**Background**

Hospitals, hotels and offices move crates of linen, post and supplies by hand all day. They need an autonomous delivery robot base: a low, self-driving load carrier with a flat deck and a touchscreen for the people it meets. It shares corridors, ramps and lifts with them, and goes to its dock by itself.

**Goals**

- Carry 100 kg, in a crate of up to 500 x 400 mm, on a deck at most 310 mm high.
- Drive at 1 m/s or more, and start on a 5% ramp fully loaded at 0.3 m/s².
- Cross the buildings' 15 mm sills and 30 mm lift gaps, loaded, in either direction.
- Run 10 hours on a charge, a third of them under way with half a load, drawing 48 W on average. Recharge within 2.5 hours.
- Notice people and furniture all round, and low objects and stair edges ahead.
- Stop from top speed within 0.8 m on the level, fully loaded, and hold on the ramp without power. Neither may depend on software.
- Let one person push a dead robot on the level with less than 100 N.

**Constraints**

- At most 900 mm long, 550 mm wide and 1,250 mm high overall, and 80 kg empty.
- Turn on the spot within a circle of 1.1 m, the width of a lift car.
- Screen centre 850 to 1,100 mm above the floor. A hand resting on it with 50 N must not tip the robot.
- The existing dock has two sprung contacts on its centre line, 113 and 169 mm above the floor, and supplies 29.2 V at 10 A.
- Dry rooms, with floors that are mopped wet.
- 120 robots a year, as a mid-priced product.
- The maker is a small robot builder with a general workshop. Regional suppliers cast, mould, machine, cut, form, print, weld and coat, and the usual catalogue and electronics suppliers are at hand.

# The design

**What the ramp, the sill and the stop demand**

1. I allow 70 kg for the robot, so 170 kg moves. The ramp takes 170 x 9.81 x 0.05 = 83 N, the start 170 x 0.3 = 51 N and rolling at 2% 33 N: 167 N in all. On a 170 mm wheel that is 167 x 0.085 / 2 = 7.1 N m a side.

**Turning in a lift without losing grip**

2. The two drive wheels stand at mid-length, with a castor near each corner. Moving the axle 200 mm back would swing the screen's corner through √(679² + 122²) = 690 mm, a circle of 1.38 m. At mid-length it is 494 mm.

3. The body stands on its castors, and each drive wheel is pressed down by its own spring. Wheels fixed to the body lose: with the front castors on a 15 mm sill, the axle rises 15 x 257/432 = 9 mm and the tyres hang in the air. The arms drop 11 mm before their buffers. Upward they move 12 mm, and about 3 more in the rubber.

4. Each arm trails 80 mm behind a pivot 58 mm above the floor. The spring gives 101 N at 150 mm from the pivot, which is 189 N at the tyre; the wheel's own weight makes it about 240 N. Forward pull adds 58/80 of itself to that load, and braking or reversing takes as much off. At friction 0.6 each tyre can pull 255 N forwards but only 100 N backwards. The robot therefore takes sills nose first.

**Torque without a gearbox**

5. An inline geared motor inboard of the arm would have 40 mm before the battery box. A gearless hub motor fits inside the tyre. It gives 7.5 N m rated against 7.1 needed, and 22 N m peak against the 21.7 N m at which the tyre slips. That peak takes 22/0.5 = 44 A of the drive's 50 A. At 810°/s the robot does 1.2 m/s.

6. Two 6004 bearings straddle the tyre's middle. The fixed C45 shaft is held in the arm on two flats. If one tyre carried half the loaded robot, 834 N at 52 mm would bend it with 43 N m; its hollow flatted section of about 495 mm³ then sees 88 MPa. A lip seal and an O-ring keep mop water out.

**Stopping when the software does not**

7. A 12 N m spring-applied brake sits on each shaft. Holding on the ramp asks 83 x 0.085 / 2 = 3.5 N m of it. Two stop buttons, one on the head and one low in front, open a loop that alone feeds the brakes, the contactor's coil and the drive's safe-torque-off input. A pull knob in the front niche lifts both brakes by cable for pushing, and its switch opens the same loop. So does a speed guard, a timing circuit on the control board without software, when the motors' Hall signals pass 1.1 m/s. It latches, and keeps the loop open until the main switch is turned off; otherwise the brakes could lift again as soon as the robot slowed.

**Carrying the crate over a scanner**

8. A single-line scanner looks out through a 23 mm slot under the deck, so no crate can cover it. Four 25 mm spacers cross the slot. They stand over posts near the castors, so the load goes down through rails and bridges close to the wheels.

9. The deck is 12 mm aluminium. Taken as a strip over the 464 mm between posts, 1,000 N in the middle gives 11 MPa and 0.5 mm of sag. The thickness also takes countersunk M10 heads, the mast's M6 threads and the M5 threads of three crate stops, bars 15 mm high. One stays near the rear edge as a lip. The other two wait behind it, and are screwed down further forward to centre crates 200, 300 or 400 mm long.

10. The mast stands at the front edge and leaves 591 mm of deck, 541 mm of it ahead of the lip. It is 110 x 50 x 3 mm box section, with its cables inside. A dome lidar on top looks over the crate, and a depth camera in the mast watches the floor ahead, below the scanner's view.

**A shift from one battery**

11. I estimate 34 W standing and 38 W more under way with half a load, so 34 + 38/3 = 47 W. A 25.6 V, 20 Ah iron phosphate battery holds 512 Wh, enough for 10.9 hours. It charges at 10 A through two copper strips at the rear. An ideal diode keeps them dead to the touch.

**Shapes for 120 a year**

12. A moulded or cast body would need tools that this volume does not repay. Hence:
- Base plate, bridges, rails, rim and castor seats: S235, laser cut and folded where needed. Tabs locate the bridges and seats for welding.
- Skirt, niche, head cover and screen housing: 1.5 mm DC01, folded or rolled, powder coated.
- Tray and scanner bracket: 2 mm 5052.
- Deck: routed from 6061 plate.
- Crate stops: 6061 bar, milled and drilled. Skids: turned acetal.
- Pivot blocks and swing arms: milled 6061. Hubs and covers: turned 6061.
- Shafts and pivot pins: C45, turned and ground.
- Charging plate: phenolic laminate, milled.
- Light lenses: printed in opal resin.
- Bought: castors, motor parts, brakes, tyres, bearings, buffers, battery, drive, computer, sensors, screen, switches and fasteners.

**Cables that move and part**

13. Each motor cable, 9 mm thick, leaves through its shaft's 11.5 mm bore, parts at a plug beside the arm and loops up to a clip on the rail. Five leads come down the mast with spare length. Their plugs are staggered so that they pass one by one through the 25 mm sleeve across the slot.

**Assembly**

1. Weld and coat the chassis; fit tail buffers, pivot blocks and skids.
2. Pin in the arms, set the springs on them, and bolt on the castors from below.
3. Fit the low units, then the rails with buffers, adjusters and posts, then the power units and battery.
4. Screw on the finished skirt.
5. Lift each hub motor in from below and clamp it. Set its spring on a scale to 240 N.
6. Lower in the tray; add top cover, spacers, deck and crate stops.
7. Join the mast's plugs and screw it down; add camera, head and screen.

**Service**

- A drive wheel drops out below after two clamp screws, until its plugs and release cable come to hand. A castor comes off on four bolts.
- For the battery, the mast is unscrewed and laid on the deck, its plugs are parted, and deck and cover lift off. I accept that work to keep the skirt free of doors.

**Check against the brief**

- Payload, crate and deck height: met; 100 kg puts 11 MPa in the deck, and even half the loaded robot on one rear castor would be 834 N, and it is made for 150 kg, or 1,470 N; 541 x 450 mm clear for 500 x 400, and 275 mm of 310. A short, heavy crate must not be centred more than 240 mm behind the axle, where it can lift the front castors. The lip, 50 mm ahead of the deck's rear edge, rules that out for any crate longer than 2 x (275 - 240) = 70 mm; crates from behind must be lifted over it. Ahead of the axle the limit is 175 + (687 x 145 - 480 x 175)/981 = 191 mm, where the rear castors lift, so a short, heavy crate must stand between the removable stops, not against the mast.
- Speed: met, 1.0 m/s, as limited for the stop; the motors could do 1.2 m/s. Ramp start: met, 7.1 of 7.5 N m, with little margin on the rating, but the start lasts only 1/0.3 = 3.3 s and the motors peak at 22 N m. In reverse, 167 N of the 200 N of grip is used; at friction 0.40 only 149 N is left, so wet ramps must be climbed nose first.
- Sills forwards: to be tested. I estimate 21 N m and friction 0.58 with the load in the middle, from at least 0.2 m/s. With the load centred 100 mm ahead of the axle it may stick, and with the load 100 mm behind it the smaller rear castors ask for all of the 22 N m, so the two removable stops hold crates 200, 300 or 400 mm long within 3 mm of the axle. Crates too long for them, from 406 mm, stand against the lip, centred at most 275 - 203 = 72 mm behind the axle. Sills in reverse, loaded: missed; the robot must turn and take them forwards. Will the buyer accept that? If not, the drive wheels' suspension must be worked out anew.
- Gaps: to be tested, also in slow reverse; the smallest wheel sinks 2.3 mm. With about 730 N on the rear castors, backing out of a gap from a standstill asks for 730 x 15/47.7 = 230 N, more than the 200 N of grip, so the controller plans no stop there. If the robot is halted there all the same, it leaves the gap forwards, where the tyres can pull 510 N.
- Run time and 48 W: to be tested; 10.9 hours and 47 W rest on my estimate, and a battery aged below 47 x 10/512 = 92% of its capacity no longer lasts the shift. A larger one, or a date for its replacement, has to be worked out. Driven fully loaded without a pause, it draws 34 + 38 x 170/120 = 88 W and lasts 5.8 hours.
- Recharge: to be tested. It takes 20 Ah / 10 A = 2 hours switched off and about 2.3 hours while the robot stands by on 34 W, and the current tapers off near the end. Dock contacts: met, with strips on the centre line at 141 ± 28 = 113 and 169 mm.
- Sensing: for low objects and stair edges ahead, to be tested; the camera sees the floor from 0.25 to 2.4 m ahead, well beyond the 0.8 m stop. Missed all round. Each spacer hides up to 10° of the scanner's view and the cable sleeve about 27°, nothing watches for low objects behind, and there is no bumper. A switching rubber edge round the skirt, opening the stop loop through a safety relay but kept clear of the dock, must cover these gaps, and the robot must reverse and turn slowly enough to stop within its give. The edge's profile, its way past lights and controls, its relay's place and the shape of the dock's body have to be worked out first. The model below doesn't have this edge, and can't be released without it and the buyer's answer on sills in reverse. The skirt's corners swing at √(260² + 160²) + 65 = 370 mm and the screen's at 494 mm, so in a turn the edge can't feel what the screen strikes; what the lidars see there must be tested.
- Stop: to be tested. From 1.2 m/s, at friction 0.6 and with rolling drag left out, it takes 122 J / 200 N = 0.61 m, and each 0.1 s that the brakes need to close adds 0.12 m. On a wet floor it may pass 0.8 m, and down the ramp it is longer. The drive is therefore limited to 1.0 m/s, and the speed guard opens the stop loop at 1.1 m/s: with 0.1 s for the brakes, 103 J / 0.69 m = 149 N is then enough, at friction 0.40, which the tyres have yet to show on a wet floor. Holding: met on a dry floor, 3.5 of 12 N m; nose down, the tyres need friction 42/(240 - 42 x 58/80) = 0.20, which must be shown on a wet ramp too.
- Wet-mopped floors: to be tested. The hubs are sealed, but the base plate is open round the wheels.
- Pushing: met by estimate, 33 N. An empty robot must not be shoved at the mast's top: its rear castors lift from about 15 N, and on its castors alone 687 x 145/1,035 = 96 N would tip it over. Two skids under the nose's corners, 17 mm above the floor and so just clear of a 15 mm sill, catch the tilt at about 8°. With the centre of mass some 220 mm up, I estimate that it then stands a steady 687 x 242/1,009 = 165 N. A sudden shove brings its own swing and must be tried.
- Size: met; 809 x 482 x 1,098 mm over screen, contacts and switch knob. That leaves 91 mm of length and 68 mm of width for the rubber edge. Mass: met, 71 kg; the kilogram above my allowance adds 0.6% to the loaded mass. Turning circle: met, 988 mm.
- Screen: met, 964 mm. Hand on the screen: to be tested; 50 N on its lower edge almost unloads the rear castors.
- Head stop: its head rises 22 mm, 5 mm above the antenna beside it and still 2 mm above when pressed, so a flat hand can strike it from the side. From behind, the fingers also meet the lidar's dome, 27 mm further forward and 12 mm higher, and the hand must tilt; that has to be tried. A low 12 mm head would lie 5 mm below the antenna and need the fingers. To be tested is what it hides from the dome lidar: seen from mid-dome, 1,089 mm up, about 29° at the right rear, at 1 m everything below 1,089 - 3 x 1,000/89 = 1,055 mm. The scanner watches for legs there.
- Volume: met by processes that need no moulds. Price: not costed; that has to be done before release.

design.py (build123d, millimetres) builds the pieces and their assembly, and ends with product, the parts list, where each made piece names the folder of its shop programs. Its other words: bodies: what moves as one, the first standing still; joins: how the copies of a body hold; joints: a tree, each at 0 in the pose drawn; stops: copies that meet at the end of a range; couples: gears, screws, belts and cables; rolls: how it runs on the floor; springs: their two ends; cables: drawn only; order: each copy with the way it comes from, and how far; show: about six seconds of the product at work; along: threaded on before the wire is fixed; carries: the load of its use; yearly: how many are made in a year; spec: the ratings, loads, sizes and flows of such a product; drives: what moves each axis; tools: tool points with their payload. Part 1 of 4:

FILE: design.py
"""Indoor delivery robot for 100 kg: two braked hub motors on sprung trailing arms, four castors, a flat deck, and a mast with lidar and touchscreen."""
import math

from build123d import *

# The mast end (-x) is the front, the left side is -y.

# Body
LENGTH, WIDTH, HEIGHT, CORNER_R = 650, 450, 1098, 65
DECK_TOP, DECK_T = 275, 12
DECK_SCREWS, DECK_SCREWS_X = (464, 310), 26
CRATE_STOP, CRATE_STOP_SCREWS, CRATE_STOP_X = (14, 280, 15), 200, (282, 297, 312)  # the first stays as the deck's lip; the others wait behind it
CRATE_ROWS = (110, 160, 210)  # threads ahead of and behind the axle, to centre crates 200, 300 and 400 long with 3 to spare at each end
SKIRT_Z0, SKIRT_Z1, SKIRT_T = 58, 240, 1.5
SKIRT_SCREW_X, SKIRT_SCREW_Z = 137, 90
SKIN_T, SKIN_R = 1.5, 1  # folded covers: sheet and inside radius
SEAM = 0.2  # gap at a welded seam
COVER_T, COVER_GAP = 2, 1  # top cover, the floor of the scanner slot
CLEARANCE = 28  # floor to base plate
RIM_INSET, RIM_T, RIM_TOP, RIM_SCALLOP_D = 5.5, 2, 70, 90  # the hubs show in the scallops
RIM_EAR_W, RIM_EAR_TOP = 30, 102
NICHE_W, NICHE_H, NICHE_Z = 170, 86, 155
NICHE_DEPTH = 32
LIGHT_Z, LIGHT_H, LIGHT_LEG = 175, 18, 30  # the leg runs from the corner's arc to the centre of the round end
LENS_PROUD, LENS_PLAY, LENS_WALL, LENS_H, LENS_CHANNEL, LENS_LEG = 0.5, 0.3, 2, 28, 4.5, 44
LED_W, LED_T, LED_LEG = 10, 1.5, 36

# Chassis
BASE_T = 6
BASE_TOP = CLEARANCE + BASE_T
SKID_D, SKID_H, SKID_X, SKID_Y = 24, 11, -291.5, 191.5  # between the front castors' swing and the plate's corners; they clear a 15 mm sill by 2
CASTOR_Y, CASTOR_TRAIL, CASTOR_PLATE, CASTOR_BOLTS, CASTOR_T = 113, 38, (85, 100), (60, 80), 3
FRONT_CASTOR_X, FRONT_CASTOR_D, FRONT_CASTOR_W, FRONT_CASTOR_H, FRONT_CASTOR_HOLE = -213, 125, 37, 155, 196
REAR_CASTOR_X, REAR_CASTOR_D, REAR_CASTOR_W, REAR_CASTOR_H, REAR_CASTOR_HOLE = 219, 100, 32, 128, 184
BRIDGE_W, BRIDGE_T, NARROW_LEG_W = 340, 4, 60
BRIDGE_TOP = FRONT_CASTOR_H + BRIDGE_T
FRONT_BRIDGE, REAR_BRIDGE = (-106, -258, -286), (124, 298, 306)  # x of the wide leg, the top's edge and the narrow leg
TAB_W, TAB_Y, TAB_H = 30, 35, 4
SEAT_L, SEAT_W, SEAT_TAB_H = 120, 104, 3  # a channel under the rear bridge, for each of the lower castors
RAIL_L, RAIL_T, RAIL_TOP, RAIL_X = 500, 4, 192, DECK_SCREWS_X  # its holes are symmetric, so it fits either side
RAIL_Y, RAIL_FOOT, RAIL_FLANGE, RAIL_LUG = 134, 34, 36, (24, 28)
RAIL_FOOT_TOP = BRIDGE_TOP + RAIL_T
RAIL_SCREW_X = (155, 180)  # from its middle
POST_D, POST_THREADS, TOMMY_D, TOMMY_Z, SPACER_BORE = 25, (15, 21), 5, 20, 10.5
POST_L = SKIRT_Z1 - COVER_T - RAIL_TOP
SPACER_L = DECK_TOP - DECK_T - SKIRT_Z1

# Suspension. The body stands on its four castors: 100 kg lifts the nose only from 330 behind the axle (240 with the castors swung round).
# Each drive wheel trails on a sprung arm and presses on the floor with 240 N, whatever the load and its place.
# The pivot lies ahead and high, so a forward pull adds 0.73 of itself to that load: the tyres dig in as they push the front castors over a sill.
# With 100 kg in the middle, a 15 mm sill then asks for friction 0.58 and 21 N m. Sills are taken forwards, at 0.2 m/s; it backs only into its dock.
# Braking and reversing take load off: 200 N at friction 0.6, where 5% and 0.3 m/s2 ask for 167.
TRACK, WHEEL_D = 360, 170
AXLE_Z = WHEEL_D / 2
WHEEL_OPENING = {110: (68, 44), 140: (110, 32), 178.5: (184, 57), 212: (92, 30)}  # by their middles: clamp, brake, tyre and hub come out downward
PIVOT_X, PIVOT_Z = -80, 58
AXLE = (-PIVOT_X, AXLE_Z - PIVOT_Z)  # from the pivot
ARM_W, ARM_Y, ARM_EYE_R, ARM_BELLY, ARM_PAD, ARM_FILLET = 30, CASTOR_Y, 17, 7.5, 36, 9
ARM_TAIL_TOP, ARM_TAIL_PAD, ARM_TAIL_ROOT = 78, 28, 51
SPRING_X, SPRING_D, SPRING_WIRE, SPRING_COILS, SPRING_L, SPRING_FREE = 70, 27, 2.5, 11, 70, 111  # 2.5 N/mm and 101 N as fitted; 8.6 N/mm at the tyre
SPRING_SEAT_T, SPRING_SPIGOT_D, SPRING_SPIGOT_L = 3, 21.5, 8
SPRING_Z = ARM_TAIL_TOP + SPRING_SEAT_T
SPRING_STUD_L, ADJUSTER_L = 20, 35  # the upper seat is screwed down until a scale under the tyre reads 240 N
BLOCK_L, BLOCK_W, BLOCK_H, BLOCK_FLOOR = 40, 64, 40, 5
BLOCK_SCREWS, BLOCK_THREAD = (26, 48), 12
PIN_D, PIN_PLAY, PIN_HEAD_D, PIN_HEAD_T, PIN_END = 16, 0.03, 22, 3, 4.5
CLIP_GROOVE_D, CLIP_GROOVE_W, CLIP_D, CLIP_T = 12, 1.35, 23, 1.3  # DIN 6799
BUSH_D, BUSH_L, BUSH_FLANGE_D, BUSH_FLANGE_T = 22, 16, 28, 3
BLOCK_SLOT = ARM_W + 2 * BUSH_FLANGE_T + 0.4
CLAMP_L, CLAMP_T, CLAMP_PITCH = 60, 10, 36  # its screws are tightened to 12 N m
BUFFER, TAIL_BUFFER = (25, 30, 8, 14), (20, 10, 6, 6)  # diameter, height, stud and its length
TYRE_UP, TYRE_DOWN = 9, 8  # degrees to the buffers: 12 mm up, and 3 more in the rubber; 11 down, of which a 15 mm step takes 9

# Hub motor, along its own z from the tyre's middle outward
TYRE_W, TYRE_BORE, TYRE_EDGE = 42, 144, 7
HUB_FLANGE_D, HUB_FLANGE_T, HUB_BORE, HUB_STEP_D, HUB_FLOOR = 148, 3, 128, 120, 17
HUB_BOSS_D, HUB_END, HUB_RELIEF_D, HUB_RELIEF = 84, 34, 34, 2
HUB_SCREW_PCD, HUB_SCREWS = 136, 6
HUB_COVER_T, HUB_COVER_BOSS_D, HUB_COVER_END, SHAFT_HOLE = 5, 56, -39, 23
ORING_CORD, ORING_GROOVE_W, ORING_GROOVE_D = 1.5, 2, 125.6
BEARING_BORE, BEARING_D, BEARING_W, BEARING_RING = 20, 42, 12, 27  # 6004-2RS, with clearance C3 for its tight seat
SEAL_D, SEAL_W = 35, 7
BUSH_PRESS, STATOR_PRESS, OUTER_PRESS, SEAL_PRESS, GLUE_GAP = 0.04, 0.025, 0.03, 0.3, 0.06  # on the diameter; the bearings' seats are N7, as their outer rings turn in aluminium
INNER_PLAY, END_FLOAT = 0.02, 0.2  # the outer rings turn and are pressed; the inner rings slide on the shaft, between shoulders that leave them this float
STATOR_D, STATOR_STACK, STATOR_SLOTS, STATOR_BORE, STATOR_HUB, STATOR_WEB = 114, 22, 27, 24, (-4, 12), 6
ROTOR_L, ROTOR_POLES, AIR_GAP = 26, 30, 0.6
RING_D, RING_BORE, RING_T, RING_SEAT = 70, 58, 4, 2
READER_R, READER_SCREWS = 28, 22
SHAFT_START, SHAFT_END, SHAFT_CLAMP_D, SHAFT_FLATS, SHAFT_COLLAR_D, SHAFT_SHOULDER_D = -83, 28.5, 19, 15.9, 30, 25
SHAFT_FLAT_END, SHAFT_SHOULDER = -42, END_FLOAT - HUB_FLOOR
SHAFT_BORE, SHAFT_BORE_END, LEAD_HOLE, LEAD_Z = 11.5, -6, 9, -10  # the phases leave by one end of the cross hole, the signal wires by the other
MOTOR_CABLE_D = 9
KEY_W, KEY_L, KEY_DEPTH, KEY_Z = 6, 12, 3.5, 4  # DIN 6885
BRAKE_D, BRAKE_L, BRAKE_RECESS_D, BRAKE_FLATS = 100, 24, 60, 16.04  # its body sits on the shaft's flats, between the shoulder and the arm
BRAKE_BACK = ARM_Y + ARM_W / 2 - TRACK / 2
BRAKE_DISC_D, BRAKE_DISC_T, BRAKE_DISC_Z, BRAKE_GAP = 88, 4, -35.5, 0.2
BRAKE_HEX, BRAKE_HEX_END, BRAKE_HEX_PLAY = 50, -29, 0.1  # the disc slides on a hexagon of the hub cover
LEVER_Z, LEVER_T, LEVER_R, LEVER_TIP, LEVER_RING_D, LEVER_LUG_X = -38, 3, 58, 64, 84, 32  # the brake's hand release, a cam ring that lifts its armature
BOWDEN_D, MOTOR_PLUG, BRAKE_PLUG = 4, (15, 40), (9, 30)  # plugs: diameter and length
MOTOR_PLUG_X, BRAKE_PLUG_AT, BRAKE_LEAD_Z = -48, (-38, 87, 100), 58  # within reach of the wheel's opening
BRAKE_LOOP_AT = (5, 77, 148)  # the brake lead's slack hangs between battery and arm
BOWDEN_BOW_X, BOWDEN_BOW_Y = (-190, -140), 206  # the release cable's slack, for the arm's swing and for dropping the wheel

# Mast and head
MAST_W, MAST_D, MAST_WALL, MAST_R, MAST_X, MAST_TOP = 110, 50, 3, 4, -295, 1035
FOOT_W, FOOT_D, FOOT_T, FOOT_SUNK, FOOT_R, FOOT_SCREWS = 150, 58, 6, 2, 4, (40, 132)
FOOT_WINDOW = (42, 100)
MAST_Z0 = DECK_TOP - FOOT_SUNK + FOOT_T
MAST_L = MAST_TOP - MAST_Z0
CAP_T, CAP_WINDOW, CAP_SCREWS = 5, (28, 66), (20, 84)
SLEEVE_AT, SLEEVE_D, SLEEVE_SPIGOT_D, SLEEVE_BORE, SLEEVE_SPIGOT_L = (-287, 33), 34, 30, 25, 4  # abeam of the scanner, out of its view ahead
SLEEVE_HOLE = SLEEVE_SPIGOT_D + 0.5
CAMERA_Z, CAMERA_HOLE, CAMERA_SCREWS = 643, 18, 28
HATCH_W, HATCH_H, HATCH_SCREWS = 76, 80, (64, 70)
HATCH_HOLE = 52
CAMERA_DIP, CAMERA_HEAD, CAMERA_LENS, CAMERA_FOOT = 40, (24, 10), (10, 12), (36, 7)  # it sees the floor from 0.25 to 2.4 m ahead, with what lies on it and where it ends
MAST_PLUGS = {"screen": (-288, 42, 325), "camera": (-308, 41, 350), "lidar": (-302, 22, 375), "antenna": (-282, 10, 400), "head stop": (-295, -12, 425)}  # staggered, to pass the sleeve one by one
MAST_LOOP = (490, 600)  # each lead is folded between these heights, to pay out when the mast is laid down
MAST_PLUG_D, MAST_PLUG_L = 15, 44
SIDE_HOLE_D, SIDE_HOLE_AT = 5, (-290, 944)
HEAD_FRONT, HEAD_STEP_X, HEAD_H, HEAD_STEP_H = -392, -312, 44, 29
HEAD_REAR = MAST_X + MAST_D / 2
HEAD_SCREW_X, HEAD_SCREW_Z = (-364, -298), 5
VENTS, VENT_PITCH, VENT_W, VENT_H, VENT_AT = 8, 5, 2.5, 20, (-358, 22)
FLOOR_H, FLOOR_T, FLOOR_RIM, FLOOR_PLAY, FLOOR_LEAD_IN, FLOOR_R = 10, 3, 6, 0.25, 1, 5.5  # the cover's walls are free at their edges, and spring over it
LIDAR_X, LIDAR_BODY, LIDAR_COLLAR_D, DOME_D, LIDAR_SCREWS = -356, 65, 48, 40, (36, 48)
KNOB_X, STOP_Y, ANTENNA_Y = -291, 28, -16
STOP_HEAD_D, STOP_RISE, STOP_TRAVEL, STOP_DEEP, PUCK_D, PUCK_RISE = 36, 22, 3, 24, 40, 17  # the stop tops the antenna even when pressed
FRONT_STOP_AT = (-43, 148)  # in the niche
RELEASE_AT, RELEASE_HEAD_D, RELEASE_RISE, RELEASE_TRAVEL, RELEASE_DEEP = (40, 174), 28, 22, 12, 28  # the brakes' hand release, under the niche's roof
LEVER_SWING = round(math.degrees(RELEASE_TRAVEL / LEVER_R))

# Screen
SCREEN_W, SCREEN_H, SCREEN_DEPTH, SCREEN_LEAN = 244, 156, 40, 37
SCREEN_X, SCREEN_Z = -400, 940  # middle of the housing's back
DISPLAY = (208, 122)
SCREEN_SCREW_X, SCREEN_SCREW_Y, SCREEN_SIDE_Z = 88, 51, 8
SCREEN_WINDOW = (94, 60)
BRACKET_W, BRACKET_H = 100, 53
BRACKET_SCREWS, BRACKET_HOLE = (76, 34), 22
NUT_PLATE, NUT_PLATE_T, NUT_PLATE_HOLE = (92, 50), 5, 32

# Charging and side controls
PLATE_W, PLATE_H, PLATE_R, PLATE_Z, PLATE_PROUD = 168, 116, 18, 141, 4
PLATE_T, PLATE_SPIGOT, PLATE_SPIGOT_R = 12, (124, 84), 8
PLATE_SCREWS = ((150, 70), (59, 102))
STRIP_L, STRIP_W, STRIP_PITCH, STRIP_PROUD = 108, 22, 56, 1
STRIP_T, STRIP_SCREWS, STRIP_PLAY = 11, 70, 0.3
LUG_X, LUG_WINDOW = 18, (52, 12)  # the terminal lies on the strip itself
BUTTON_AT, SWITCH_AT, SOCKET_AT = (135, 205), (185, 192), (195, 128)
STOP_D, BUTTON_D, SWITCH_D, SOCKET_D, ANTENNA_D = 16, 19, 22, 22, 12  # threads behind the panels
PANEL_PLAY, PANEL_KEYWAY = 0.3, {16: (1.7, 17.9), 22: (3.2, 24.1)}  # IEC 60947-5-1: the keyway's width, and the size over hole and keyway

# Battery and electronics
BATTERY, BATTERY_X, BATTERY_POLE = (175, 112, 155), RAIL_X, (70, 35)
BOX_PLAY, BOX_H, BOX_SCREWS, PAD_T, STRAP_PAD_T = 0.5, 50, (130, 80), 4, 3
BATTERY_Z = BASE_TOP + SKIN_T + PAD_T
STRAP_W, STRAP_T, STRAP_FEET, STRAP_TOP = 30, 2, 252, 196
ALLEY_Y = 67  # the motor cables loop between battery and arms
CLIP_LOOP, CLIP_REACH, CLIP_W, CLIP_LEGS = 6.8, 13, 12, 1.6  # P-clip: its axis above the seat and beside the screw
TRAY_L, TRAY_W, TRAY_T, TRAY_X, TRAY_LIP, TRAY_LIP_W = 160, 276, 2, -176, 14, 240
TRAY_WINGS, TRAY_WINGS_X, TRAY_SCREWS = (82, 336), -143, (60, DECK_SCREWS[1])  # they lie on the rails, behind the posts
TRAY_TOP = RAIL_TOP + TRAY_T
SCANNER_AT, SCANNER_BODY, SCANNER_BODY_H, SCANNER_HEAD_D, SCANNER_H, SCANNER_SCREWS = (-293, -40), 56, 30, 46, 54, 44
SHELF_H, SHELF_RISER, SHELF_END, SHELF_SCREWS = 13, 36, 63, (52, 36)  # the scanner's bracket, from the scanner's axis
COMPUTER, COMPUTER_AT, COMPUTER_SCREWS = (116, 100, 32), (-158, 85), (75, 50)
BOARD, BOARD_R, BOARD_AT, BOARD_SCREWS, BOARD_STANDOFF = (130, 90, 1.6), 3, (-163, -75), (120, 80), 8
BOARD_Z = RAIL_TOP + BOARD_STANDOFF
BOARD_PLUGS = {"supply": (57, -27), "drive": (57, -11), "contactor": (57, 7), "charge": (57, 22),
               "head stop": (-47, 37), "computer": (-32, 37), "light 3": (-19, 37), "light 4": (12, 37), "button": (23, 37), "converter": (34, 37), "battery": (47, 37),
               "front stop": (-47, -37), "light 1": (-32, -37), "light 2": (-19, -37),
               "release": (-57, -16), "left brake": (-9.5, -37), "right brake": (-9.5, 37)}
EAR_T, EAR_W = 3, 12  # mounting ears of the bought units, for M4 screws
UNITS = {  # case, place, and the step from its middle to each of its two screws
    "Converter": ((30, 84, 26), (102, 116, BASE_TOP), (0, 48)),
    "Brake resistor": ((28, 66, 26), (102, -116, BASE_TOP), (0, 39)),
    "Speaker": ((38, 38, 22), (128, 194, BASE_TOP), (25, 0)),
    "Servo drive": ((97, 150, 31), (171, 0, BRIDGE_TOP), (0, 81)),
    "Fuse block": ((50, 56, 24), (260, -68, BRIDGE_TOP), (31, 0)),
    "Contactor": ((44, 36, 40), (260, -16, BRIDGE_TOP), (28, 0)),
    "Charge diode": ((50, 36, 20), (260, 30, BRIDGE_TOP), (31, 0)),
    "Main fuse": ((50, 26, 20), (260, 78, BRIDGE_TOP), (31, 0)),
    "Router": ((70, 52, 24), (-147, 2, TRAY_TOP), (43, 0))}
TERMINAL_H, PORT_L = 5, 3
TERMINALS = {  # on top of each unit
    "Converter": {"in": (7, -35), "enable": (-7, -35), "computer": (7, -24), "router": (-7, -24)},
    "Brake resistor": {"lead": (0, 26)},
    "Speaker": {"lead": (-12, -10)},
    "Servo drive": {"plus": (38, -10), "minus": (34, -61), "bus": (-38, -48), "resistor": (-38, -62)},
    "Fuse block": {"minus": (-19, -21), "converter": (-19, -7), "drive return": (-19, 7), "board": (19, -21), "charge return": (19, -7), "drive": (19, 7), "plus": (19, 21)},
    "Contactor": {"out": (-14, 6), "in": (14, 6), "coil": (0, -11)},
    "Charge diode": {"sense": (-19, -11), "out": (-19, 11), "return": (0, -11), "socket": (0, 11), "dock return": (19, -11), "dock": (19, 11)},
    "Main fuse": {"in": (-18, 0), "charge": (18, -6), "out": (18, 6)},
    "Router": {}}
PORTS = {  # in the front (-1) or rear face: y and z
    "Servo drive": {"left motor": (-1, -ALLEY_Y, RAIL_T + CLIP_LOOP), "right motor": (-1, ALLEY_Y, RAIL_T + CLIP_LOOP)},
    "Router": {"scanner": (-1, -17, 18), "antenna": (-1, 0, 18), "lidar": (-1, 17, 18), "supply": (1, -10, 14), "computer": (1, 14, 14)},
    "Computer": {"camera": (-1, -38, 20), "screen": (-1, -22, 18), "router": (1, -38, 14), "supply": (1, -20, 14), "speaker": (1, 8, 14), "serial": (1, 32, 16)}}
LEAD_PLUG, SERIAL_PLUG, PLUG_NOSE = (22, 14, 12), (40, 31, 15), 8  # length, width and height outside the socket; the serial plug is a DE-9 in its hood

# Metric fasteners
PITCH = {3: 0.5, 4: 0.7, 5: 0.8, 6: 1, 8: 1.25, 10: 1.5, 12: 1.75}
PASS = {3: 3.4, 4: 4.5, 5: 5.5, 6: 6.6, 8: 9, 10: 11, 12: 13.5}
KEY = {3: 2, 4: 2.5, 5: 3, 6: 4, 8: 5, 10: 6}
CAP_HEAD = {4: 7, 6: 10, 8: 13, 10: 16}
BUTTON_HEAD = {3: 5.7, 4: 7.6, 5: 9.5, 6: 10.5}
SUNK_HEAD = 2.24  # ISO 10642, in thread diameters
CLINCH_HOLE, STANDOFF_HOLE = {4: 5.4, 5: 6.4, 6: 8.7, 8: 10.5}, {3: 4.2, 4: 7.1}
CLINCH_BODY = {4: (7.9, 2), 5: (8.7, 2), 6: (11, 4), 8: (12.7, 5.5)}
EDGE = 0.5  # lead-in chamfer

UP, DOWN, FRONT, REAR, LEFT, RIGHT = (0, 0, 1), (0, 0, -1), (-1, 0, 0), (1, 0, 0), (0, -1, 0), (0, 1, 0)
SIDES = (-1, 1)
CUT = Mode.SUBTRACT


# Features that many pieces share

def facing(point, way):
    """A place whose z points along way."""
    return Plane(point, x_dir=RIGHT if way[0] else REAR, z_dir=way).location


def grid(dx, dy, x=0, y=0):
    return [(x + i * dx / 2, y + j * dy / 2) for i in SIDES for j in SIDES]


def level(points, z, way=UP):
    return [facing((x, y, z), way) for x, y in points]


def slab(x0, x1, y0, y1, z0, z1, mode=Mode.ADD):
    with Locations(((x0 + x1) / 2, (y0 + y1) / 2, (z0 + z1) / 2)):
        Box(abs(x1 - x0), abs(y1 - y0), abs(z1 - z0), mode=mode)


def disc(d, z0, z1, mode=Mode.ADD):
    with Locations((0, 0, (z0 + z1) / 2)):
        Cylinder(d / 2, abs(z1 - z0), mode=mode)


def holes(places, d, depth):
    with Locations(*places):
        disc(d, 0, -depth, CUT)


def blind_threads(places, d, depth):
    holes(places, d, depth)
    holes(places, d - PITCH[d], depth + 2 * PITCH[d])


def countersinks(places, d, depth):
    with Locations(*places):
        CounterSinkHole(PASS[d] / 2, round(SUNK_HEAD * d, 1) / 2, depth, 90)


def panel_key(d, play, z0, z1, mode=Mode.ADD):
    """The key that keeps a panel device from turning, or its way in the panel."""
    if d in PANEL_KEYWAY:
        width, overall = PANEL_KEYWAY[d]
        slab((play - width) / 2, (width - play) / 2, d / 2 - 1, overall - (d + PANEL_PLAY) / 2 - play, z0, z1, mode)


def panel_holes(places, d, t):
    with Locations(*places):
        disc(d + PANEL_PLAY, 0, -t, CUT)
        panel_key(d, 0, 0, -t, CUT)


def rounded(length, width, radius, at=(0, 0)):
    with BuildSketch() as outline:
        with Locations(at):
            RectangleRounded(length, width, radius)
    return outline.sketch


def rims(piece, d, *heights):
    """The circular edges of that diameter about z, at those heights."""
    return [e for e in piece.edges().filter_by(GeomType.CIRCLE) if abs(2 * e.radius - d) < 0.1 and any(abs(e.arc_center.Z - z) < 0.01 for z in heights)]


def bent(path, t, r):
    """The section of a sheet whose middle follows path, with square bends of inside radius r."""
    points = [Vector(*p) for p in path]
    ways = [(b - a).normalized() for a, b in zip(points, points[1:])]
    lefts = [Vector(-w.Y, w.X) * (t / 2) for w in ways]
    shifts = [lefts[0], *(a + b for a, b in zip(lefts, lefts[1:])), lefts[-1]]
    with BuildSketch() as section:
        with BuildLine():
            Polyline(*[p - s for p, s in zip(points, shifts)], *[p + s for p, s in zip(points, shifts)][::-1], close=True)
        make_face()
        for p, s, a, b in zip(points[1:], shifts[1:], ways, ways[1:]):
            inward = s * a.cross(b).Z
            fillet(section.vertices().sort_by_distance(p - inward)[0], r + t)
            fillet(section.vertices().sort_by_distance(p + inward)[0], r)
    return section.sketch


def band(inset, t):
    """The section of a sheet rolled round the body's outline, with its seam on the right side."""
    with BuildSketch() as section:
        RectangleRounded(LENGTH - 2 * inset, WIDTH - 2 * inset, CORNER_R - inset)
        RectangleRounded(LENGTH - 2 * (inset + t), WIDTH - 2 * (inset + t), CORNER_R - inset - t, mode=CUT)
        with Locations((0, WIDTH / 2 - inset)):
            Rectangle(SEAM, 4 * t, mode=CUT)
    return section.sketch


def corner_band(r0, r1, leg):
    """A quarter ring that runs on straight at both ends."""
    with BuildSketch() as section:
        Circle(r1)
        Circle(r0, mode=CUT)
        Rectangle(r1, r1, align=Align.MIN, mode=Mode.INTERSECT)
        with Locations(((r0 + r1) / 2, -leg / 2)):
            Rectangle(r1 - r0, leg)
        with Locations((-leg / 2, (r0 + r1) / 2)):
            Rectangle(leg, r1 - r0)
    return section.sketch


def folded_box(length, width, height):
    """An open box folded from one blank; the end walls lap the side walls."""
    t, bend = SKIN_T, SKIN_T + SKIN_R
    for plane, size, other in ((Plane.XZ, length, width), (Plane.YZ, width, length)):
        half = (size - t) / 2
        extrude(plane * bent([(-half, height), (-half, t / 2), (half, t / 2), (half, height)], t, SKIN_R), amount=other / 2 - bend, both=True)
    for s in SIDES:
        slab(s * length / 2, s * (length / 2 - t), -width / 2, width / 2, bend, height)
        slab(t + SEAM - length / 2, length / 2 - t - SEAM, s * width / 2, s * (width / 2 - t), bend, height)


def hat(feet, top, height, t, width):
    """A top-hat strip along y, standing on its feet."""
    half = (top - t) / 2
    path = [(-feet / 2, t / 2), (-half, t / 2), (-half, height - t / 2), (half, height - t / 2), (half, t / 2), (feet / 2, t / 2)]
    extrude(Plane.YZ * bent(path, t, t), amount=width / 2, both=True)


# Where things stand

FRONT_CASTORS, REAR_CASTORS = ([(x, s * CASTOR_Y) for s in SIDES] for x in (FRONT_CASTOR_X, REAR_CASTOR_X))
FRONT_BOLT_AT, REAR_BOLT_AT = ([p for x, y in pair for p in grid(*CASTOR_BOLTS, x, y)] for pair in (FRONT_CASTORS, REAR_CASTORS))
POSTS = grid(*DECK_SCREWS, DECK_SCREWS_X)
SKID_AT = [(SKID_X, s * SKID_Y) for s in SIDES]
CRATE_STOP_SCREW_AT = [(x, s * CRATE_STOP_SCREWS / 2) for x in CRATE_STOP_X for s in SIDES]
CRATE_THREAD_AT = CRATE_STOP_SCREW_AT + [p for x in CRATE_ROWS for p in grid(2 * x, CRATE_STOP_SCREWS)]
CORNERS = [Pos(i * (LENGTH / 2 - CORNER_R), j * (WIDTH / 2 - CORNER_R), LIGHT_Z) * Rot(Z=turn) for i, j, turn in ((-1, -1, 180), (1, -1, 270), (-1, 1, 90), (1, 1, 0))]
RAIL_SCREW_AT = [p for x in RAIL_SCREW_X for p in grid(2 * x, 2 * ARM_Y, RAIL_X)]
BLOCK_SCREW_AT = [p for s in SIDES for p in grid(*BLOCK_SCREWS, PIVOT_X, s * ARM_Y)]
SEAT_TAB_AT = [(x + s * (SEAT_L - BRIDGE_T) / 2, y) for x, y in REAR_CASTORS for s in SIDES]
AXLE_ENDS = [(0, s * ARM_Y) for s in SIDES]  # clamps below, buffers above
SPRINGS = [(SPRING_X, s * ARM_Y) for s in SIDES]  # the tail buffers stand below them
TRAY_SCREW_AT = grid(*TRAY_SCREWS, TRAY_WINGS_X)
STRAP_SCREW_AT = [(BATTERY_X, s * ARM_Y) for s in SIDES]
CLIP_SCREW_AT = [(RAIL_X, s * (ALLEY_Y + CLIP_REACH)) for s in SIDES]
BOARD_HOLE_AT = [*grid(*BOARD_SCREWS), *[(0, s * BOARD_SCREWS[1] / 2) for s in SIDES]]
BOARD_SCREW_AT = [(BOARD_AT[0] + x, BOARD_AT[1] + y) for x, y in BOARD_HOLE_AT]
LUG_AT = [(LUG_X, s * STRIP_PITCH / 2) for s in SIDES]
SHELF_SCREW_AT = [(SCANNER_AT[0] + SHELF_SCREWS[0], SCANNER_AT[1] + s * SHELF_SCREWS[1] / 2) for s in SIDES]
PLATE_SCREW_AT = [p for pattern in PLATE_SCREWS for p in grid(*pattern)]
UNIT_SCREW_AT = [(x + s * dx, y + s * dy, z) for _, (x, y, z), (dx, dy) in UNITS.values() for s in SIDES]
TRAY_NUT_AT = SHELF_SCREW_AT + [(x, y) for x, y, z in UNIT_SCREW_AT if z == TRAY_TOP]
HUB_SCREW_AT = [(p.position.X, p.position.Y) for p in PolarLocations(HUB_SCREW_PCD / 2, HUB_SCREWS)]
READER_SCREW_AT = [(READER_R, s * READER_SCREWS / 2) for s in SIDES]
SKIRT_SCREW_AT = [facing((x, y, SKIRT_SCREW_Z), (0, y, 0)) for x, y in grid(2 * SKIRT_SCREW_X, WIDTH)]
HEAD_SCREW_AT = [*[facing((x - MAST_X, s * MAST_W / 2, HEAD_SCREW_Z), (0, s, 0)) for x in HEAD_SCREW_X for s in SIDES], facing((MAST_D / 2, 0, HEAD_SCREW_Z), REAR)]
SCREEN_SCREW_AT = [*level([(s * SCREEN_SCREW_X, SCREEN_SCREW_Y) for s in SIDES], 0, DOWN), *[facing((s * SCREEN_W / 2, SCREEN_SCREW_Y, SCREEN_SIDE_Z), (s, 0, 0)) for s in SIDES]]

WHEELS = [facing((0, s * TRACK / 2, AXLE_Z), (0, s, 0)) for s in SIDES]
BRAKES = [wheel * Rot(Z=turn) for wheel, turn in zip(WHEELS, (0, 180))]  # levers up
MOTOR_PLUGS = [facing((MOTOR_PLUG_X, s * ALLEY_Y, AXLE_Z), REAR) for s in SIDES]
BRAKE_PLUGS = [Pos(BRAKE_PLUG_AT[0], s * BRAKE_PLUG_AT[1], BRAKE_PLUG_AT[2]) for s in SIDES]
PIVOTS = [Pos(PIVOT_X, s * ARM_Y, PIVOT_Z) for s in SIDES]
PINS = [facing((PIVOT_X, s * (ARM_Y - BLOCK_W / 2), PIVOT_Z), (0, s, 0)) for s in SIDES]
RAILS = [Pos(RAIL_X, s * RAIL_Y, BRIDGE_TOP) * Rot(Z=turn) for s, turn in zip(SIDES, (180, 0))]
RAIL_NUT_AT = [*level(STRAP_SCREW_AT + CLIP_SCREW_AT, BRIDGE_TOP, DOWN), *level(TRAY_SCREW_AT, RAIL_TOP - RAIL_T, DOWN)]
HEAD = Pos(MAST_X, 0, MAST_TOP)
HATCH = facing((HEAD_REAR, 0, CAMERA_Z), REAR)
BRACKET = facing((MAST_X - MAST_D / 2, 0, SCREEN_Z), FRONT)
SCREEN_WAY = (-math.cos(math.radians(SCREEN_LEAN)), 0, math.sin(math.radians(SCREEN_LEAN)))
SCREEN = Plane((SCREEN_X, 0, SCREEN_Z), x_dir=LEFT, z_dir=SCREEN_WAY).location
DOCK = facing((LENGTH / 2, 0, PLATE_Z), REAR)
NICHE = Plane((SKIRT_T + NICHE_DEPTH - LENGTH / 2, 0, NICHE_Z), x_dir=LEFT, z_dir=FRONT).location
FRONT_STOP_IN_NICHE, RELEASE_IN_NICHE = ((-y, z - NICHE_Z) for y, z in (FRONT_STOP_AT, RELEASE_AT))
RELEASE = NICHE * Pos(*RELEASE_IN_NICHE, SKIN_T)
STOPS = [Pos(KNOB_X, STOP_Y, MAST_TOP + HEAD_STEP_H), NICHE * Pos(*FRONT_STOP_IN_NICHE, SKIN_T)]
ANTENNA = Pos(KNOB_X, ANTENNA_Y, MAST_TOP + HEAD_STEP_H)
BUTTON, SWITCH, SOCKET = (facing((x, WIDTH / 2, z), RIGHT) for x, z in (BUTTON_AT, SWITCH_AT, SOCKET_AT))
PLUGGED = [(unit, name) for unit in ("Router", "Computer") for name in PORTS[unit] if name != "serial"]
STRIP_BACK = PLATE_PROUD + STRIP_PROUD - STRIP_T
PLATE_BACK = PLATE_PROUD - PLATE_T


# Chassis

def bridge_tabs(wide, _, narrow):
    return [(wide, -TAB_Y), (wide, TAB_Y), (narrow, 0)]


def make_base_plate():
    inset = RIM_INSET + RIM_T + SEAM
    with BuildPart() as plate:
        extrude(rounded(LENGTH - 2 * inset, WIDTH - 2 * inset, CORNER_R - inset), amount=BASE_T)
        with BuildSketch():
            for pair, d in ((FRONT_CASTORS, FRONT_CASTOR_HOLE), (REAR_CASTORS, REAR_CASTOR_HOLE)):
                with Locations(*pair):
                    Circle(d / 2)
            for y, size in WHEEL_OPENING.items():
                with GridLocations(0, 2 * y, 1, 2):
                    RectangleRounded(*size, 8)
            with Locations(*bridge_tabs(*FRONT_BRIDGE), *bridge_tabs(*REAR_BRIDGE)):
                Rectangle(BRIDGE_T + 2 * SEAM, TAB_W + 2 * SEAM)
            with Locations(UNITS["Speaker"][1][:2]), GridLocations(14, 14, 2, 2):  # sound holes
                Circle(4)
        extrude(amount=BASE_T, mode=CUT)
        countersinks(level(BLOCK_SCREW_AT, 0, DOWN), 6, BASE_T)
        holes(level(grid(*BOX_SCREWS, BATTERY_X), BASE_T), 5, BASE_T)
        holes(level(SPRINGS, BASE_T), TAIL_BUFFER[2], BASE_T)
        holes(level(SKID_AT, BASE_T), 6, BASE_T)
        holes(level([(x, y) for x, y, z in UNIT_SCREW_AT if z == BASE_TOP], BASE_T), 4, BASE_T)
    return plate.part


def bridge(wide, edge, narrow):
    """A channel over one pair of castors; its narrow leg stands between them. Its origin lies on the floor."""
    top = BRIDGE_TOP - BRIDGE_T / 2
    extrude(Plane.XZ * bent([(wide, BASE_TOP), (wide, top), (edge, top)], BRIDGE_T, BRIDGE_T), amount=BRIDGE_W / 2, both=True)
    extrude(Plane.XZ * bent([(FRONT_CASTOR_X if wide < 0 else REAR_CASTOR_X, top), (narrow, top), (narrow, BASE_TOP)], BRIDGE_T, BRIDGE_T), amount=NARROW_LEG_W / 2, both=True)
    with Locations(*[(x, y, BASE_TOP - TAB_H / 2) for x, y in bridge_tabs(wide, edge, narrow)]):
        Box(BRIDGE_T, TAB_W, TAB_H)
    holes(level([(x, y) for x, y in RAIL_SCREW_AT if x * wide > 0], BRIDGE_TOP), CLINCH_HOLE[6], BRIDGE_T)


def make_front_bridge():
    with BuildPart() as channel:
        bridge(*FRONT_BRIDGE)
        holes(level(FRONT_BOLT_AT, BRIDGE_TOP), CLINCH_HOLE[8], BRIDGE_T)
    return channel.part


def make_rear_bridge():
    with BuildPart() as channel:
        bridge(*REAR_BRIDGE)
        with Locations(*[(x, y, BRIDGE_TOP - BRIDGE_T / 2) for x, y in SEAT_TAB_AT]):
            Box(BRIDGE_T + 2 * SEAM, TAB_W + 2 * SEAM, BRIDGE_T, mode=CUT)
        holes(level([(x, y) for x, y, z in UNIT_SCREW_AT if z == BRIDGE_TOP], BRIDGE_TOP), 4, BRIDGE_T)
    return channel.part


def make_castor_seat():
    """About the rear castor's swivel axis. Its legs stand against the rear bridge, and their tabs in its slots."""
    t, half, height = BRIDGE_T, (SEAT_L - BRIDGE_T) / 2, FRONT_CASTOR_H - REAR_CASTOR_H
    with BuildPart() as seat:
        extrude(Plane.XZ * bent([(-half, height), (-half, t / 2), (half, t / 2), (half, height)], t, t), amount=SEAT_W / 2, both=True)
        with Locations(*[(s * half, 0, height + SEAT_TAB_H / 2) for s in SIDES]):
            Box(t, TAB_W, SEAT_TAB_H)
        holes(level(grid(*CASTOR_BOLTS), t), CLINCH_HOLE[8], t)
    return seat.part


def make_rim():
    with BuildPart() as rim:
        extrude(band(RIM_INSET, RIM_T), amount=RIM_TOP - CLEARANCE)
        for x, y in grid(2 * SKIRT_SCREW_X, WIDTH - 2 * RIM_INSET - RIM_T):
            slab(x - RIM_EAR_W / 2, x + RIM_EAR_W / 2, y - RIM_T / 2, y + RIM_T / 2, 0, RIM_EAR_TOP - CLEARANCE)
        holes([facing((0, WIDTH / 2, AXLE_Z - CLEARANCE), RIGHT)], RIM_SCALLOP_D, WIDTH)
        holes([Pos(Z=-CLEARANCE) * place for place in SKIRT_SCREW_AT], STANDOFF_HOLE[4], RIM_INSET + RIM_T)
    return rim.part


def make_frame_rail():
    """Its foot lies on both bridges; its flange carries two posts and the tray."""
    height = RAIL_TOP - BRIDGE_TOP

    def own(points, z):
        return level(sorted({(s * (x - RAIL_X), y - RAIL_Y) for x, y in points if y > 0 for s in SIDES}), z)

    with BuildPart() as rail:
        path = [(-RAIL_FOOT, RAIL_T / 2), (0, RAIL_T / 2), (0, height - RAIL_T / 2), (RAIL_FLANGE, height - RAIL_T / 2)]
        extrude(Plane.YZ * bent(path, RAIL_T, RAIL_T), amount=RAIL_L / 2, both=True)
        extrude(rounded(RAIL_LUG[0], RAIL_LUG[1] + 8, 4, (0, 4 - RAIL_FOOT - RAIL_LUG[1] / 2)), amount=RAIL_T)  # for the motor cable's clip
        holes(own(RAIL_SCREW_AT, RAIL_T), PASS[6], RAIL_T)
        holes(own(AXLE_ENDS, RAIL_T), PASS[BUFFER[2]], RAIL_T)
        holes(own(SPRINGS, RAIL_T), 8, RAIL_T)
        holes(own(STRAP_SCREW_AT + CLIP_SCREW_AT, RAIL_T) + own(TRAY_SCREW_AT, height), CLINCH_HOLE[5], RAIL_T)
        holes(own(POSTS, height), PASS[10], RAIL_T)
    return rail.part


POST_TOMMY = facing((0, POST_D / 2, TOMMY_Z), RIGHT)


def make_post():
    with BuildPart() as post:
        disc(POST_D, 0, POST_L)
        chamfer(post.edges().filter_by(GeomType.CIRCLE), EDGE)
        disc(10 - PITCH[10], 0, POST_L, CUT)
        disc(10, 0, POST_THREADS[0], CUT)
        disc(10, POST_L - POST_THREADS[1], POST_L, CUT)
        holes([POST_TOMMY], TOMMY_D, POST_D)  # for a tommy bar
    return post.part


def make_deck_spacer():
    with BuildPart() as spacer:
        disc(POST_D, 0, SPACER_L)
        chamfer(spacer.edges().filter_by(GeomType.CIRCLE), EDGE)
        disc(SPACER_BORE, 0, SPACER_L, CUT)
    return spacer.part


def make_top_cover():
    inset = SKIRT_T + COVER_GAP
    with BuildPart() as cover:
        extrude(rounded(LENGTH - 2 * inset, WIDTH - 2 * inset, CORNER_R - inset), amount=COVER_T)
        holes(level(POSTS, COVER_T), PASS[10], COVER_T)
        holes(level([SCANNER_AT], COVER_T), SCANNER_HEAD_D + 4, COVER_T)
        holes(level([SLEEVE_AT], COVER_T), SLEEVE_HOLE, COVER_T)
    return cover.part


def make_cable_sleeve():
    with BuildPart() as sleeve:
        disc(SLEEVE_SPIGOT_D, -SLEEVE_SPIGOT_L, SPACER_L + SLEEVE_SPIGOT_L)
        disc(SLEEVE_D, 0, SPACER_L)
        disc(SLEEVE_BORE, -SLEEVE_SPIGOT_L, SPACER_L + SLEEVE_SPIGOT_L, CUT)
        ends = (-SLEEVE_SPIGOT_L, SPACER_L + SLEEVE_SPIGOT_L)
        chamfer(rims(sleeve, SLEEVE_SPIGOT_D, *ends) + rims(sleeve, SLEEVE_BORE, *ends), EDGE)
    return sleeve.part


def deck_notch():
    """The seat that locates the mast's foot, open to the front."""
    length = FOOT_D + 12
    return rounded(length, FOOT_W + 2 * SEAM, FOOT_R + EDGE, (MAST_X + (FOOT_D - length) / 2 + SEAM, 0))


def make_deck():
    with BuildPart() as deck:
        extrude(rounded(LENGTH, WIDTH, CORNER_R), amount=DECK_T)
        chamfer(deck.edges().filter_by(Plane.XY), EDGE)
        extrude(Plane.XY.offset(DECK_T) * deck_notch(), amount=-FOOT_SUNK, mode=CUT)
        countersinks(level(POSTS, DECK_T), 10, DECK_T)
        holes(level(grid(*FOOT_SCREWS, MAST_X), DECK_T), 6, DECK_T)
        holes(level(CRATE_THREAD_AT, DECK_T), 5, DECK_T)
        holes(level([SLEEVE_AT], DECK_T), SLEEVE_HOLE, DECK_T)
    return deck.part


def make_crate_stop():
    width, length, height = CRATE_STOP
    with BuildPart() as bar:
        extrude(rounded(width, length, 3), amount=height)
        chamfer(bar.edges().group_by(Axis.Z)[-1], EDGE)
        countersinks(level([(0, s * CRATE_STOP_SCREWS / 2) for s in SIDES], height), 5, height)
    return bar.part


def make_skid():
    """It hangs under the base plate and catches the robot when it tips forward."""
    with BuildPart() as skid:
        disc(SKID_D, -SKID_H, 0)
        chamfer(rims(skid, SKID_D, -SKID_H), 2 * EDGE)
        countersinks(level([(0, 0)], -SKID_H, DOWN), 6, SKID_H)
    return skid.part


# Skirt

def make_skirt():
    """Its origin lies on the floor."""
    with BuildPart() as skirt:
        extrude(Plane.XY.offset(SKIRT_Z0) * band(0, SKIRT_T), amount=SKIRT_Z1 - SKIRT_Z0)
        with Locations(*CORNERS):  # light slots
            slab(-LIGHT_LEG, CORNER_R + 1, -LIGHT_LEG, CORNER_R + 1, -LIGHT_H / 2, LIGHT_H / 2, CUT)
            holes([facing((CORNER_R, -LIGHT_LEG, 0), REAR), facing((-LIGHT_LEG, CORNER_R, 0), RIGHT)], LIGHT_H, SKIRT_T)
        extrude(NICHE * rounded(NICHE_W, NICHE_H, 2), amount=NICHE_DEPTH + SKIRT_T, mode=CUT)
        extrude(DOCK * rounded(PLATE_SPIGOT[0] + 0.6, PLATE_SPIGOT[1] + 0.6, PLATE_SPIGOT_R), amount=-SKIRT_T, mode=CUT)
        holes([DOCK * Pos(p) for p in PLATE_SCREW_AT], CLINCH_HOLE[4], SKIRT_T)
        holes(SKIRT_SCREW_AT, PASS[4], SKIRT_T)
        for place, d in ((BUTTON, BUTTON_D), (SWITCH, SWITCH_D), (SOCKET, SOCKET_D)):
            panel_holes([place], d, SKIRT_T)
    return skirt.part


def make_niche():
    with BuildPart() as niche:
        folded_box(NICHE_W + 2 * SKIN_T, NICHE_H + 2 * SKIN_T, NICHE_DEPTH)
        panel_holes(level([FRONT_STOP_IN_NICHE, RELEASE_IN_NICHE], SKIN_T), STOP_D, SKIN_T)
    return niche.part


LENS_BACK = CORNER_R - SKIRT_T - LENS_WALL - LENS_CHANNEL  # radius of the wall that carries the light strip


def make_light_lens():
    inside, nose_h, nose_leg = CORNER_R - SKIRT_T, LIGHT_H - 2 * LENS_PLAY, LIGHT_LEG - SKIRT_T - LENS_PROUD
    with BuildPart() as lens:
        extrude(Plane.XY.offset(-LENS_H / 2) * corner_band(LENS_BACK - LENS_WALL, inside, LENS_LEG), amount=LENS_H, dir=UP)
        extrude(Plane.XY.offset(LENS_WALL - LENS_H / 2) * corner_band(LENS_BACK, inside - LENS_WALL, LENS_LEG), amount=LENS_H, dir=UP, mode=CUT)
        extrude(corner_band(inside, CORNER_R + LENS_PROUD, nose_leg), amount=nose_h / 2, both=True)
        with Locations(facing((inside, -nose_leg, 0), REAR), facing((-nose_leg, inside, 0), RIGHT)):
            disc(nose_h, 0, SKIRT_T + LENS_PROUD)
    return lens.part


def make_charging_plate():
    with BuildPart() as plate:
        extrude(rounded(PLATE_W, PLATE_H, PLATE_R), amount=PLATE_PROUD)
        extrude(rounded(*PLATE_SPIGOT, PLATE_SPIGOT_R), amount=PLATE_BACK)
        with BuildSketch(Plane.XY.offset(PLATE_PROUD)):
            with GridLocations(0, STRIP_PITCH, 1, 2):
                SlotOverall(STRIP_L + STRIP_PLAY, STRIP_W + STRIP_PLAY)
        extrude(amount=STRIP_BACK - PLATE_PROUD, mode=CUT)
        with BuildSketch():
            with GridLocations(0, STRIP_PITCH, 1, 2):
                SlotOverall(*LUG_WINDOW)
        extrude(amount=PLATE_BACK, mode=CUT)
        holes(level(grid(STRIP_SCREWS, STRIP_PITCH), 0), PASS[4], PLATE_T)
        countersinks(level(PLATE_SCREW_AT, PLATE_PROUD), 4, PLATE_PROUD)
    return plate.part


STRIP_THREAD, STRIP_THREAD_X = 7.5, (-STRIP_SCREWS / 2, LUG_X, STRIP_SCREWS / 2)


def make_contact_strip():
    with BuildPart() as strip:
        with BuildSketch():
            SlotOverall(STRIP_L, STRIP_W)
        extrude(amount=STRIP_T)
        chamfer(strip.edges().group_by(Axis.Z)[-1], EDGE)
        blind_threads(level([(x, 0) for x in STRIP_THREAD_X], 0, DOWN), 4, STRIP_THREAD)
    return strip.part


# Suspension

def make_pivot_block():
    with BuildPart() as block:
        slab(-BLOCK_L / 2, BLOCK_L / 2, -BLOCK_W / 2, BLOCK_W / 2, 0, BLOCK_H)
        slab(-BLOCK_L / 2, BLOCK_L / 2, -BLOCK_SLOT / 2, BLOCK_SLOT / 2, BLOCK_FLOOR, BLOCK_H, CUT)
        mouth = [e for e in block.edges().filter_by(Axis.X).group_by(Axis.Z)[-1] if abs(e.center().Y) < BLOCK_W / 2 - 1]
        chamfer(mouth, 2 * EDGE)
        holes([facing((0, BLOCK_W / 2, PIVOT_Z - BASE_TOP), RIGHT)], PIN_D, BLOCK_W)
        chamfer([e for e in block.edges().filter_by(GeomType.CIRCLE) if abs(e.arc_center.Y) > BLOCK_W / 2 - 1], EDGE)
        blind_threads(level(grid(*BLOCK_SCREWS), 0, DOWN), 6, BLOCK_THREAD)
    return block.part


ARM_TAIL, ARM_UNDERSIDE = (SPRING_X - PIVOT_X, ARM_TAIL_TOP - PIVOT_Z), AXLE[1] - ARM_BELLY


def arm_outline():
    """The arm from the side, about its pivot. Its pad and the sole of its tail are slanted to meet the buffers squarely."""
    pad = [Vector(AXLE[0] + s * ARM_PAD / 2, BRIDGE_TOP - BUFFER[1] - PIVOT_Z).rotate(Axis.Z, -TYRE_UP) for s in SIDES]
    sole = [Vector(ARM_TAIL[0] + s * ARM_TAIL_PAD / 2, BASE_TOP + TAIL_BUFFER[1] - PIVOT_Z).rotate(Axis.Z, TYRE_DOWN) for s in SIDES]
    heels = [Vector(AXLE[0] + s * (CLAMP_L / 2 + ARM_BELLY), ARM_UNDERSIDE) for s in SIDES]
    root = Vector(ARM_TAIL_ROOT - PIVOT_X, ARM_TAIL[1])

    def tangent(point, side):
        return (point.normalized() * ARM_EYE_R).rotate(Axis.Z, side * math.degrees(math.acos(ARM_EYE_R / point.length)))

    with BuildSketch() as outline:
        with BuildLine():
            Polyline(tangent(heels[0], -1), *heels, *sole, (sole[1].X, root.Y), root, pad[1], pad[0], tangent(pad[0], 1))
            ThreePointArc(tangent(pad[0], 1), (-ARM_EYE_R, 0), tangent(heels[0], -1))
        make_face()
        fillet([outline.vertices().sort_by_distance(corner)[0] for corner in (*heels, root)], ARM_FILLET)
    return outline.sketch


ARM_NOTCH, ARM_THREAD, ARM_TAIL_THREAD = SHAFT_CLAMP_D + 0.1, 17, 14
ARM_CLAMP_AT = level([(AXLE[0] + s * CLAMP_PITCH / 2, 0) for s in SIDES], ARM_UNDERSIDE, DOWN)
ARM_STUD_AT = level([(ARM_TAIL[0], 0)], ARM_TAIL[1])

def make_swing_arm():
    with BuildPart() as arm:
        extrude(Plane.XZ * arm_outline(), amount=ARM_W / 2, both=True)
        holes([facing((0, ARM_W / 2, 0), RIGHT)], BUSH_D, ARM_W)
        chamfer([e for e in arm.edges().filter_by(GeomType.CIRCLE) if abs(2 * e.radius - BUSH_D) < 0.01 and e.is_closed], EDGE)
        slab(AXLE[0] - ARM_NOTCH / 2, AXLE[0] + ARM_NOTCH / 2, -ARM_W, ARM_W, ARM_UNDERSIDE, AXLE[1] + SHAFT_FLATS / 2, CUT)
        blind_threads(ARM_CLAMP_AT, 8, ARM_THREAD)
        holes(ARM_STUD_AT, 8, ARM_TAIL_THREAD)
    return arm.part


def make_wheel_spring():
    return ring(SPRING_D, SPRING_D - 2 * SPRING_WIRE, 0, SPRING_L)


SPRING_SEAT_H = SPRING_SEAT_T + SPRING_SPIGOT_L


def make_spring_seat():
    with BuildPart() as seat:
        disc(SPRING_D, 0, SPRING_SEAT_T)
        disc(SPRING_SPIGOT_D, 0, SPRING_SEAT_H)
        chamfer(rims(seat, SPRING_SPIGOT_D, SPRING_SEAT_H), 2 * EDGE)
        disc(8, 0, SPRING_SEAT_H, CUT)
    return seat.part


def make_shaft_clamp():
    with BuildPart() as clamp:
        extrude(rounded(CLAMP_L, ARM_W, 4), amount=-CLAMP_T)
        holes(level([(s * CLAMP_PITCH / 2, 0) for s in SIDES], 0), PASS[8], CLAMP_T)
    return clamp.part


PIN_GROOVE_Z = BLOCK_W + 0.1


def make_pivot_pin():
    with BuildPart() as pin:
        disc(PIN_HEAD_D, -PIN_HEAD_T, 0)
        disc(PIN_D - PIN_PLAY, 0, PIN_GROOVE_Z)
        disc(CLIP_GROOVE_D, PIN_GROOVE_Z, PIN_GROOVE_Z + CLIP_GROOVE_W)
        disc(PIN_D - PIN_PLAY, PIN_GROOVE_Z + CLIP_GROOVE_W, BLOCK_W + PIN_END)
        chamfer(rims(pin, PIN_D, BLOCK_W + PIN_END) + rims(pin, PIN_HEAD_D, -PIN_HEAD_T), EDGE)
    return pin.part


# Hub motor

def keyway():
    with BuildSketch(Plane((0, STATOR_BORE / 2 - KEY_DEPTH, KEY_Z), x_dir=UP, z_dir=RIGHT)) as outline:
        SlotOverall(KEY_L, KEY_W)
    return outline.sketch


LEAD_MOUTHS = [facing((0, s * SHAFT_COLLAR_D / 2, LEAD_Z), (0, s, 0)) for s in SIDES]


def make_motor_shaft():
    seat = BEARING_BORE - INNER_PLAY
    with BuildPart() as shaft:
        disc(SHAFT_CLAMP_D, SHAFT_START, SHAFT_FLAT_END)
        with Locations((0, 0, SHAFT_FLAT_END + EDGE / 2)):  # lead-in for bearing and seal
            Cone(SHAFT_CLAMP_D / 2, seat / 2, EDGE)
        disc(seat, SHAFT_FLAT_END + EDGE, SHAFT_END)
        disc(SHAFT_SHOULDER_D, SHAFT_SHOULDER, STATOR_HUB[0])
        disc(SHAFT_COLLAR_D, 2 - HUB_FLOOR, STATOR_HUB[0])
        disc(STATOR_BORE + STATOR_PRESS, STATOR_HUB[0], HUB_FLOOR)
        chamfer(rims(shaft, SHAFT_CLAMP_D, SHAFT_START) + rims(shaft, BEARING_BORE, SHAFT_END) + rims(shaft, STATOR_BORE, HUB_FLOOR), EDGE)
        disc(SHAFT_BORE, SHAFT_START, SHAFT_BORE_END, CUT)
        for s in SIDES:
            slab(-BEARING_BORE, BEARING_BORE, s * SHAFT_FLATS / 2, s * BEARING_BORE, SHAFT_START, SHAFT_FLAT_END, CUT)
        with Locations(*LEAD_MOUTHS):  # deburred inside too; the wires pass in glass-fibre sleeving
            CounterSinkHole(LEAD_HOLE / 2, LEAD_HOLE / 2 + EDGE, SHAFT_COLLAR_D / 2, 90)
        extrude(keyway(), amount=KEY_W, mode=CUT)
    return shaft.part


HUB_THREAD = 9


def make_hub():
    mouth, seat_end = -TYRE_W / 2, HUB_FLOOR + BEARING_W
    with BuildPart() as hub:
        disc(TYRE_BORE, mouth, TYRE_W / 2)
        disc(HUB_FLANGE_D, TYRE_W / 2, TYRE_W / 2 + HUB_FLANGE_T)
        disc(HUB_BOSS_D, TYRE_W / 2, HUB_END)
        disc(HUB_BORE, mouth, ROTOR_L / 2, CUT)
        disc(HUB_STEP_D, mouth, HUB_FLOOR, CUT)
        disc(BEARING_D - OUTER_PRESS, HUB_FLOOR, seat_end, CUT)
        disc(HUB_RELIEF_D, seat_end, seat_end + HUB_RELIEF, CUT)
        chamfer(rims(hub, HUB_BOSS_D, HUB_END), 3)
        chamfer(rims(hub, TYRE_BORE, mouth) + rims(hub, HUB_BORE, mouth) + rims(hub, BEARING_D, HUB_FLOOR) + rims(hub, HUB_FLANGE_D, TYRE_W / 2 + HUB_FLANGE_T), EDGE)
        blind_threads(level(HUB_SCREW_AT, mouth, DOWN), 4, HUB_THREAD)
    return hub.part


HUB_COVER_BACK = -TYRE_W / 2 - HUB_COVER_T
ORING_Z = -(TYRE_W / 2 + HUB_FLOOR) / 2
SEAL_Z = -HUB_FLOOR - BEARING_W - 1 - SEAL_W


def brake_hexagon(play=0):
    with BuildSketch() as hexagon:
        RegularPolygon((BRAKE_HEX + play) / 2, 6, major_radius=False, rotation=30)
    return hexagon.sketch


def make_hub_cover():
    spigot = HUB_BORE - 0.06
    with BuildPart() as cover:
        disc(HUB_COVER_BOSS_D, HUB_COVER_END, HUB_COVER_BACK)
        disc(HUB_FLANGE_D, HUB_COVER_BACK, -TYRE_W / 2)
        disc(spigot, -TYRE_W / 2, ORING_Z - ORING_GROOVE_W / 2)
        disc(ORING_GROOVE_D, -TYRE_W / 2, -HUB_FLOOR)
        disc(spigot, ORING_Z + ORING_GROOVE_W / 2, -HUB_FLOOR)
        disc(RING_D + GLUE_GAP, -HUB_FLOOR - RING_SEAT, -HUB_FLOOR, CUT)
        disc(BEARING_D - OUTER_PRESS, -HUB_FLOOR - BEARING_W, -HUB_FLOOR, CUT)
        disc(SEAL_D, SEAL_Z, -HUB_FLOOR, CUT)
        disc(SHAFT_HOLE, HUB_COVER_END, SEAL_Z, CUT)
        chamfer(rims(cover, HUB_COVER_BOSS_D, HUB_COVER_END), 3)
        chamfer(rims(cover, spigot, -HUB_FLOOR) + rims(cover, BEARING_D, -HUB_FLOOR - RING_SEAT) + rims(cover, SEAL_D, -HUB_FLOOR - BEARING_W) + rims(cover, HUB_FLANGE_D, HUB_COVER_BACK), EDGE)
        with BuildSketch(Plane.XY.offset(HUB_COVER_END)):
            Circle(HUB_COVER_BOSS_D)
            add(brake_hexagon(), mode=CUT)
        extrude(amount=BRAKE_HEX_END - HUB_COVER_END, mode=CUT)
        holes(level(HUB_SCREW_AT, -TYRE_W / 2), PASS[4], HUB_COVER_T)
    return cover.part
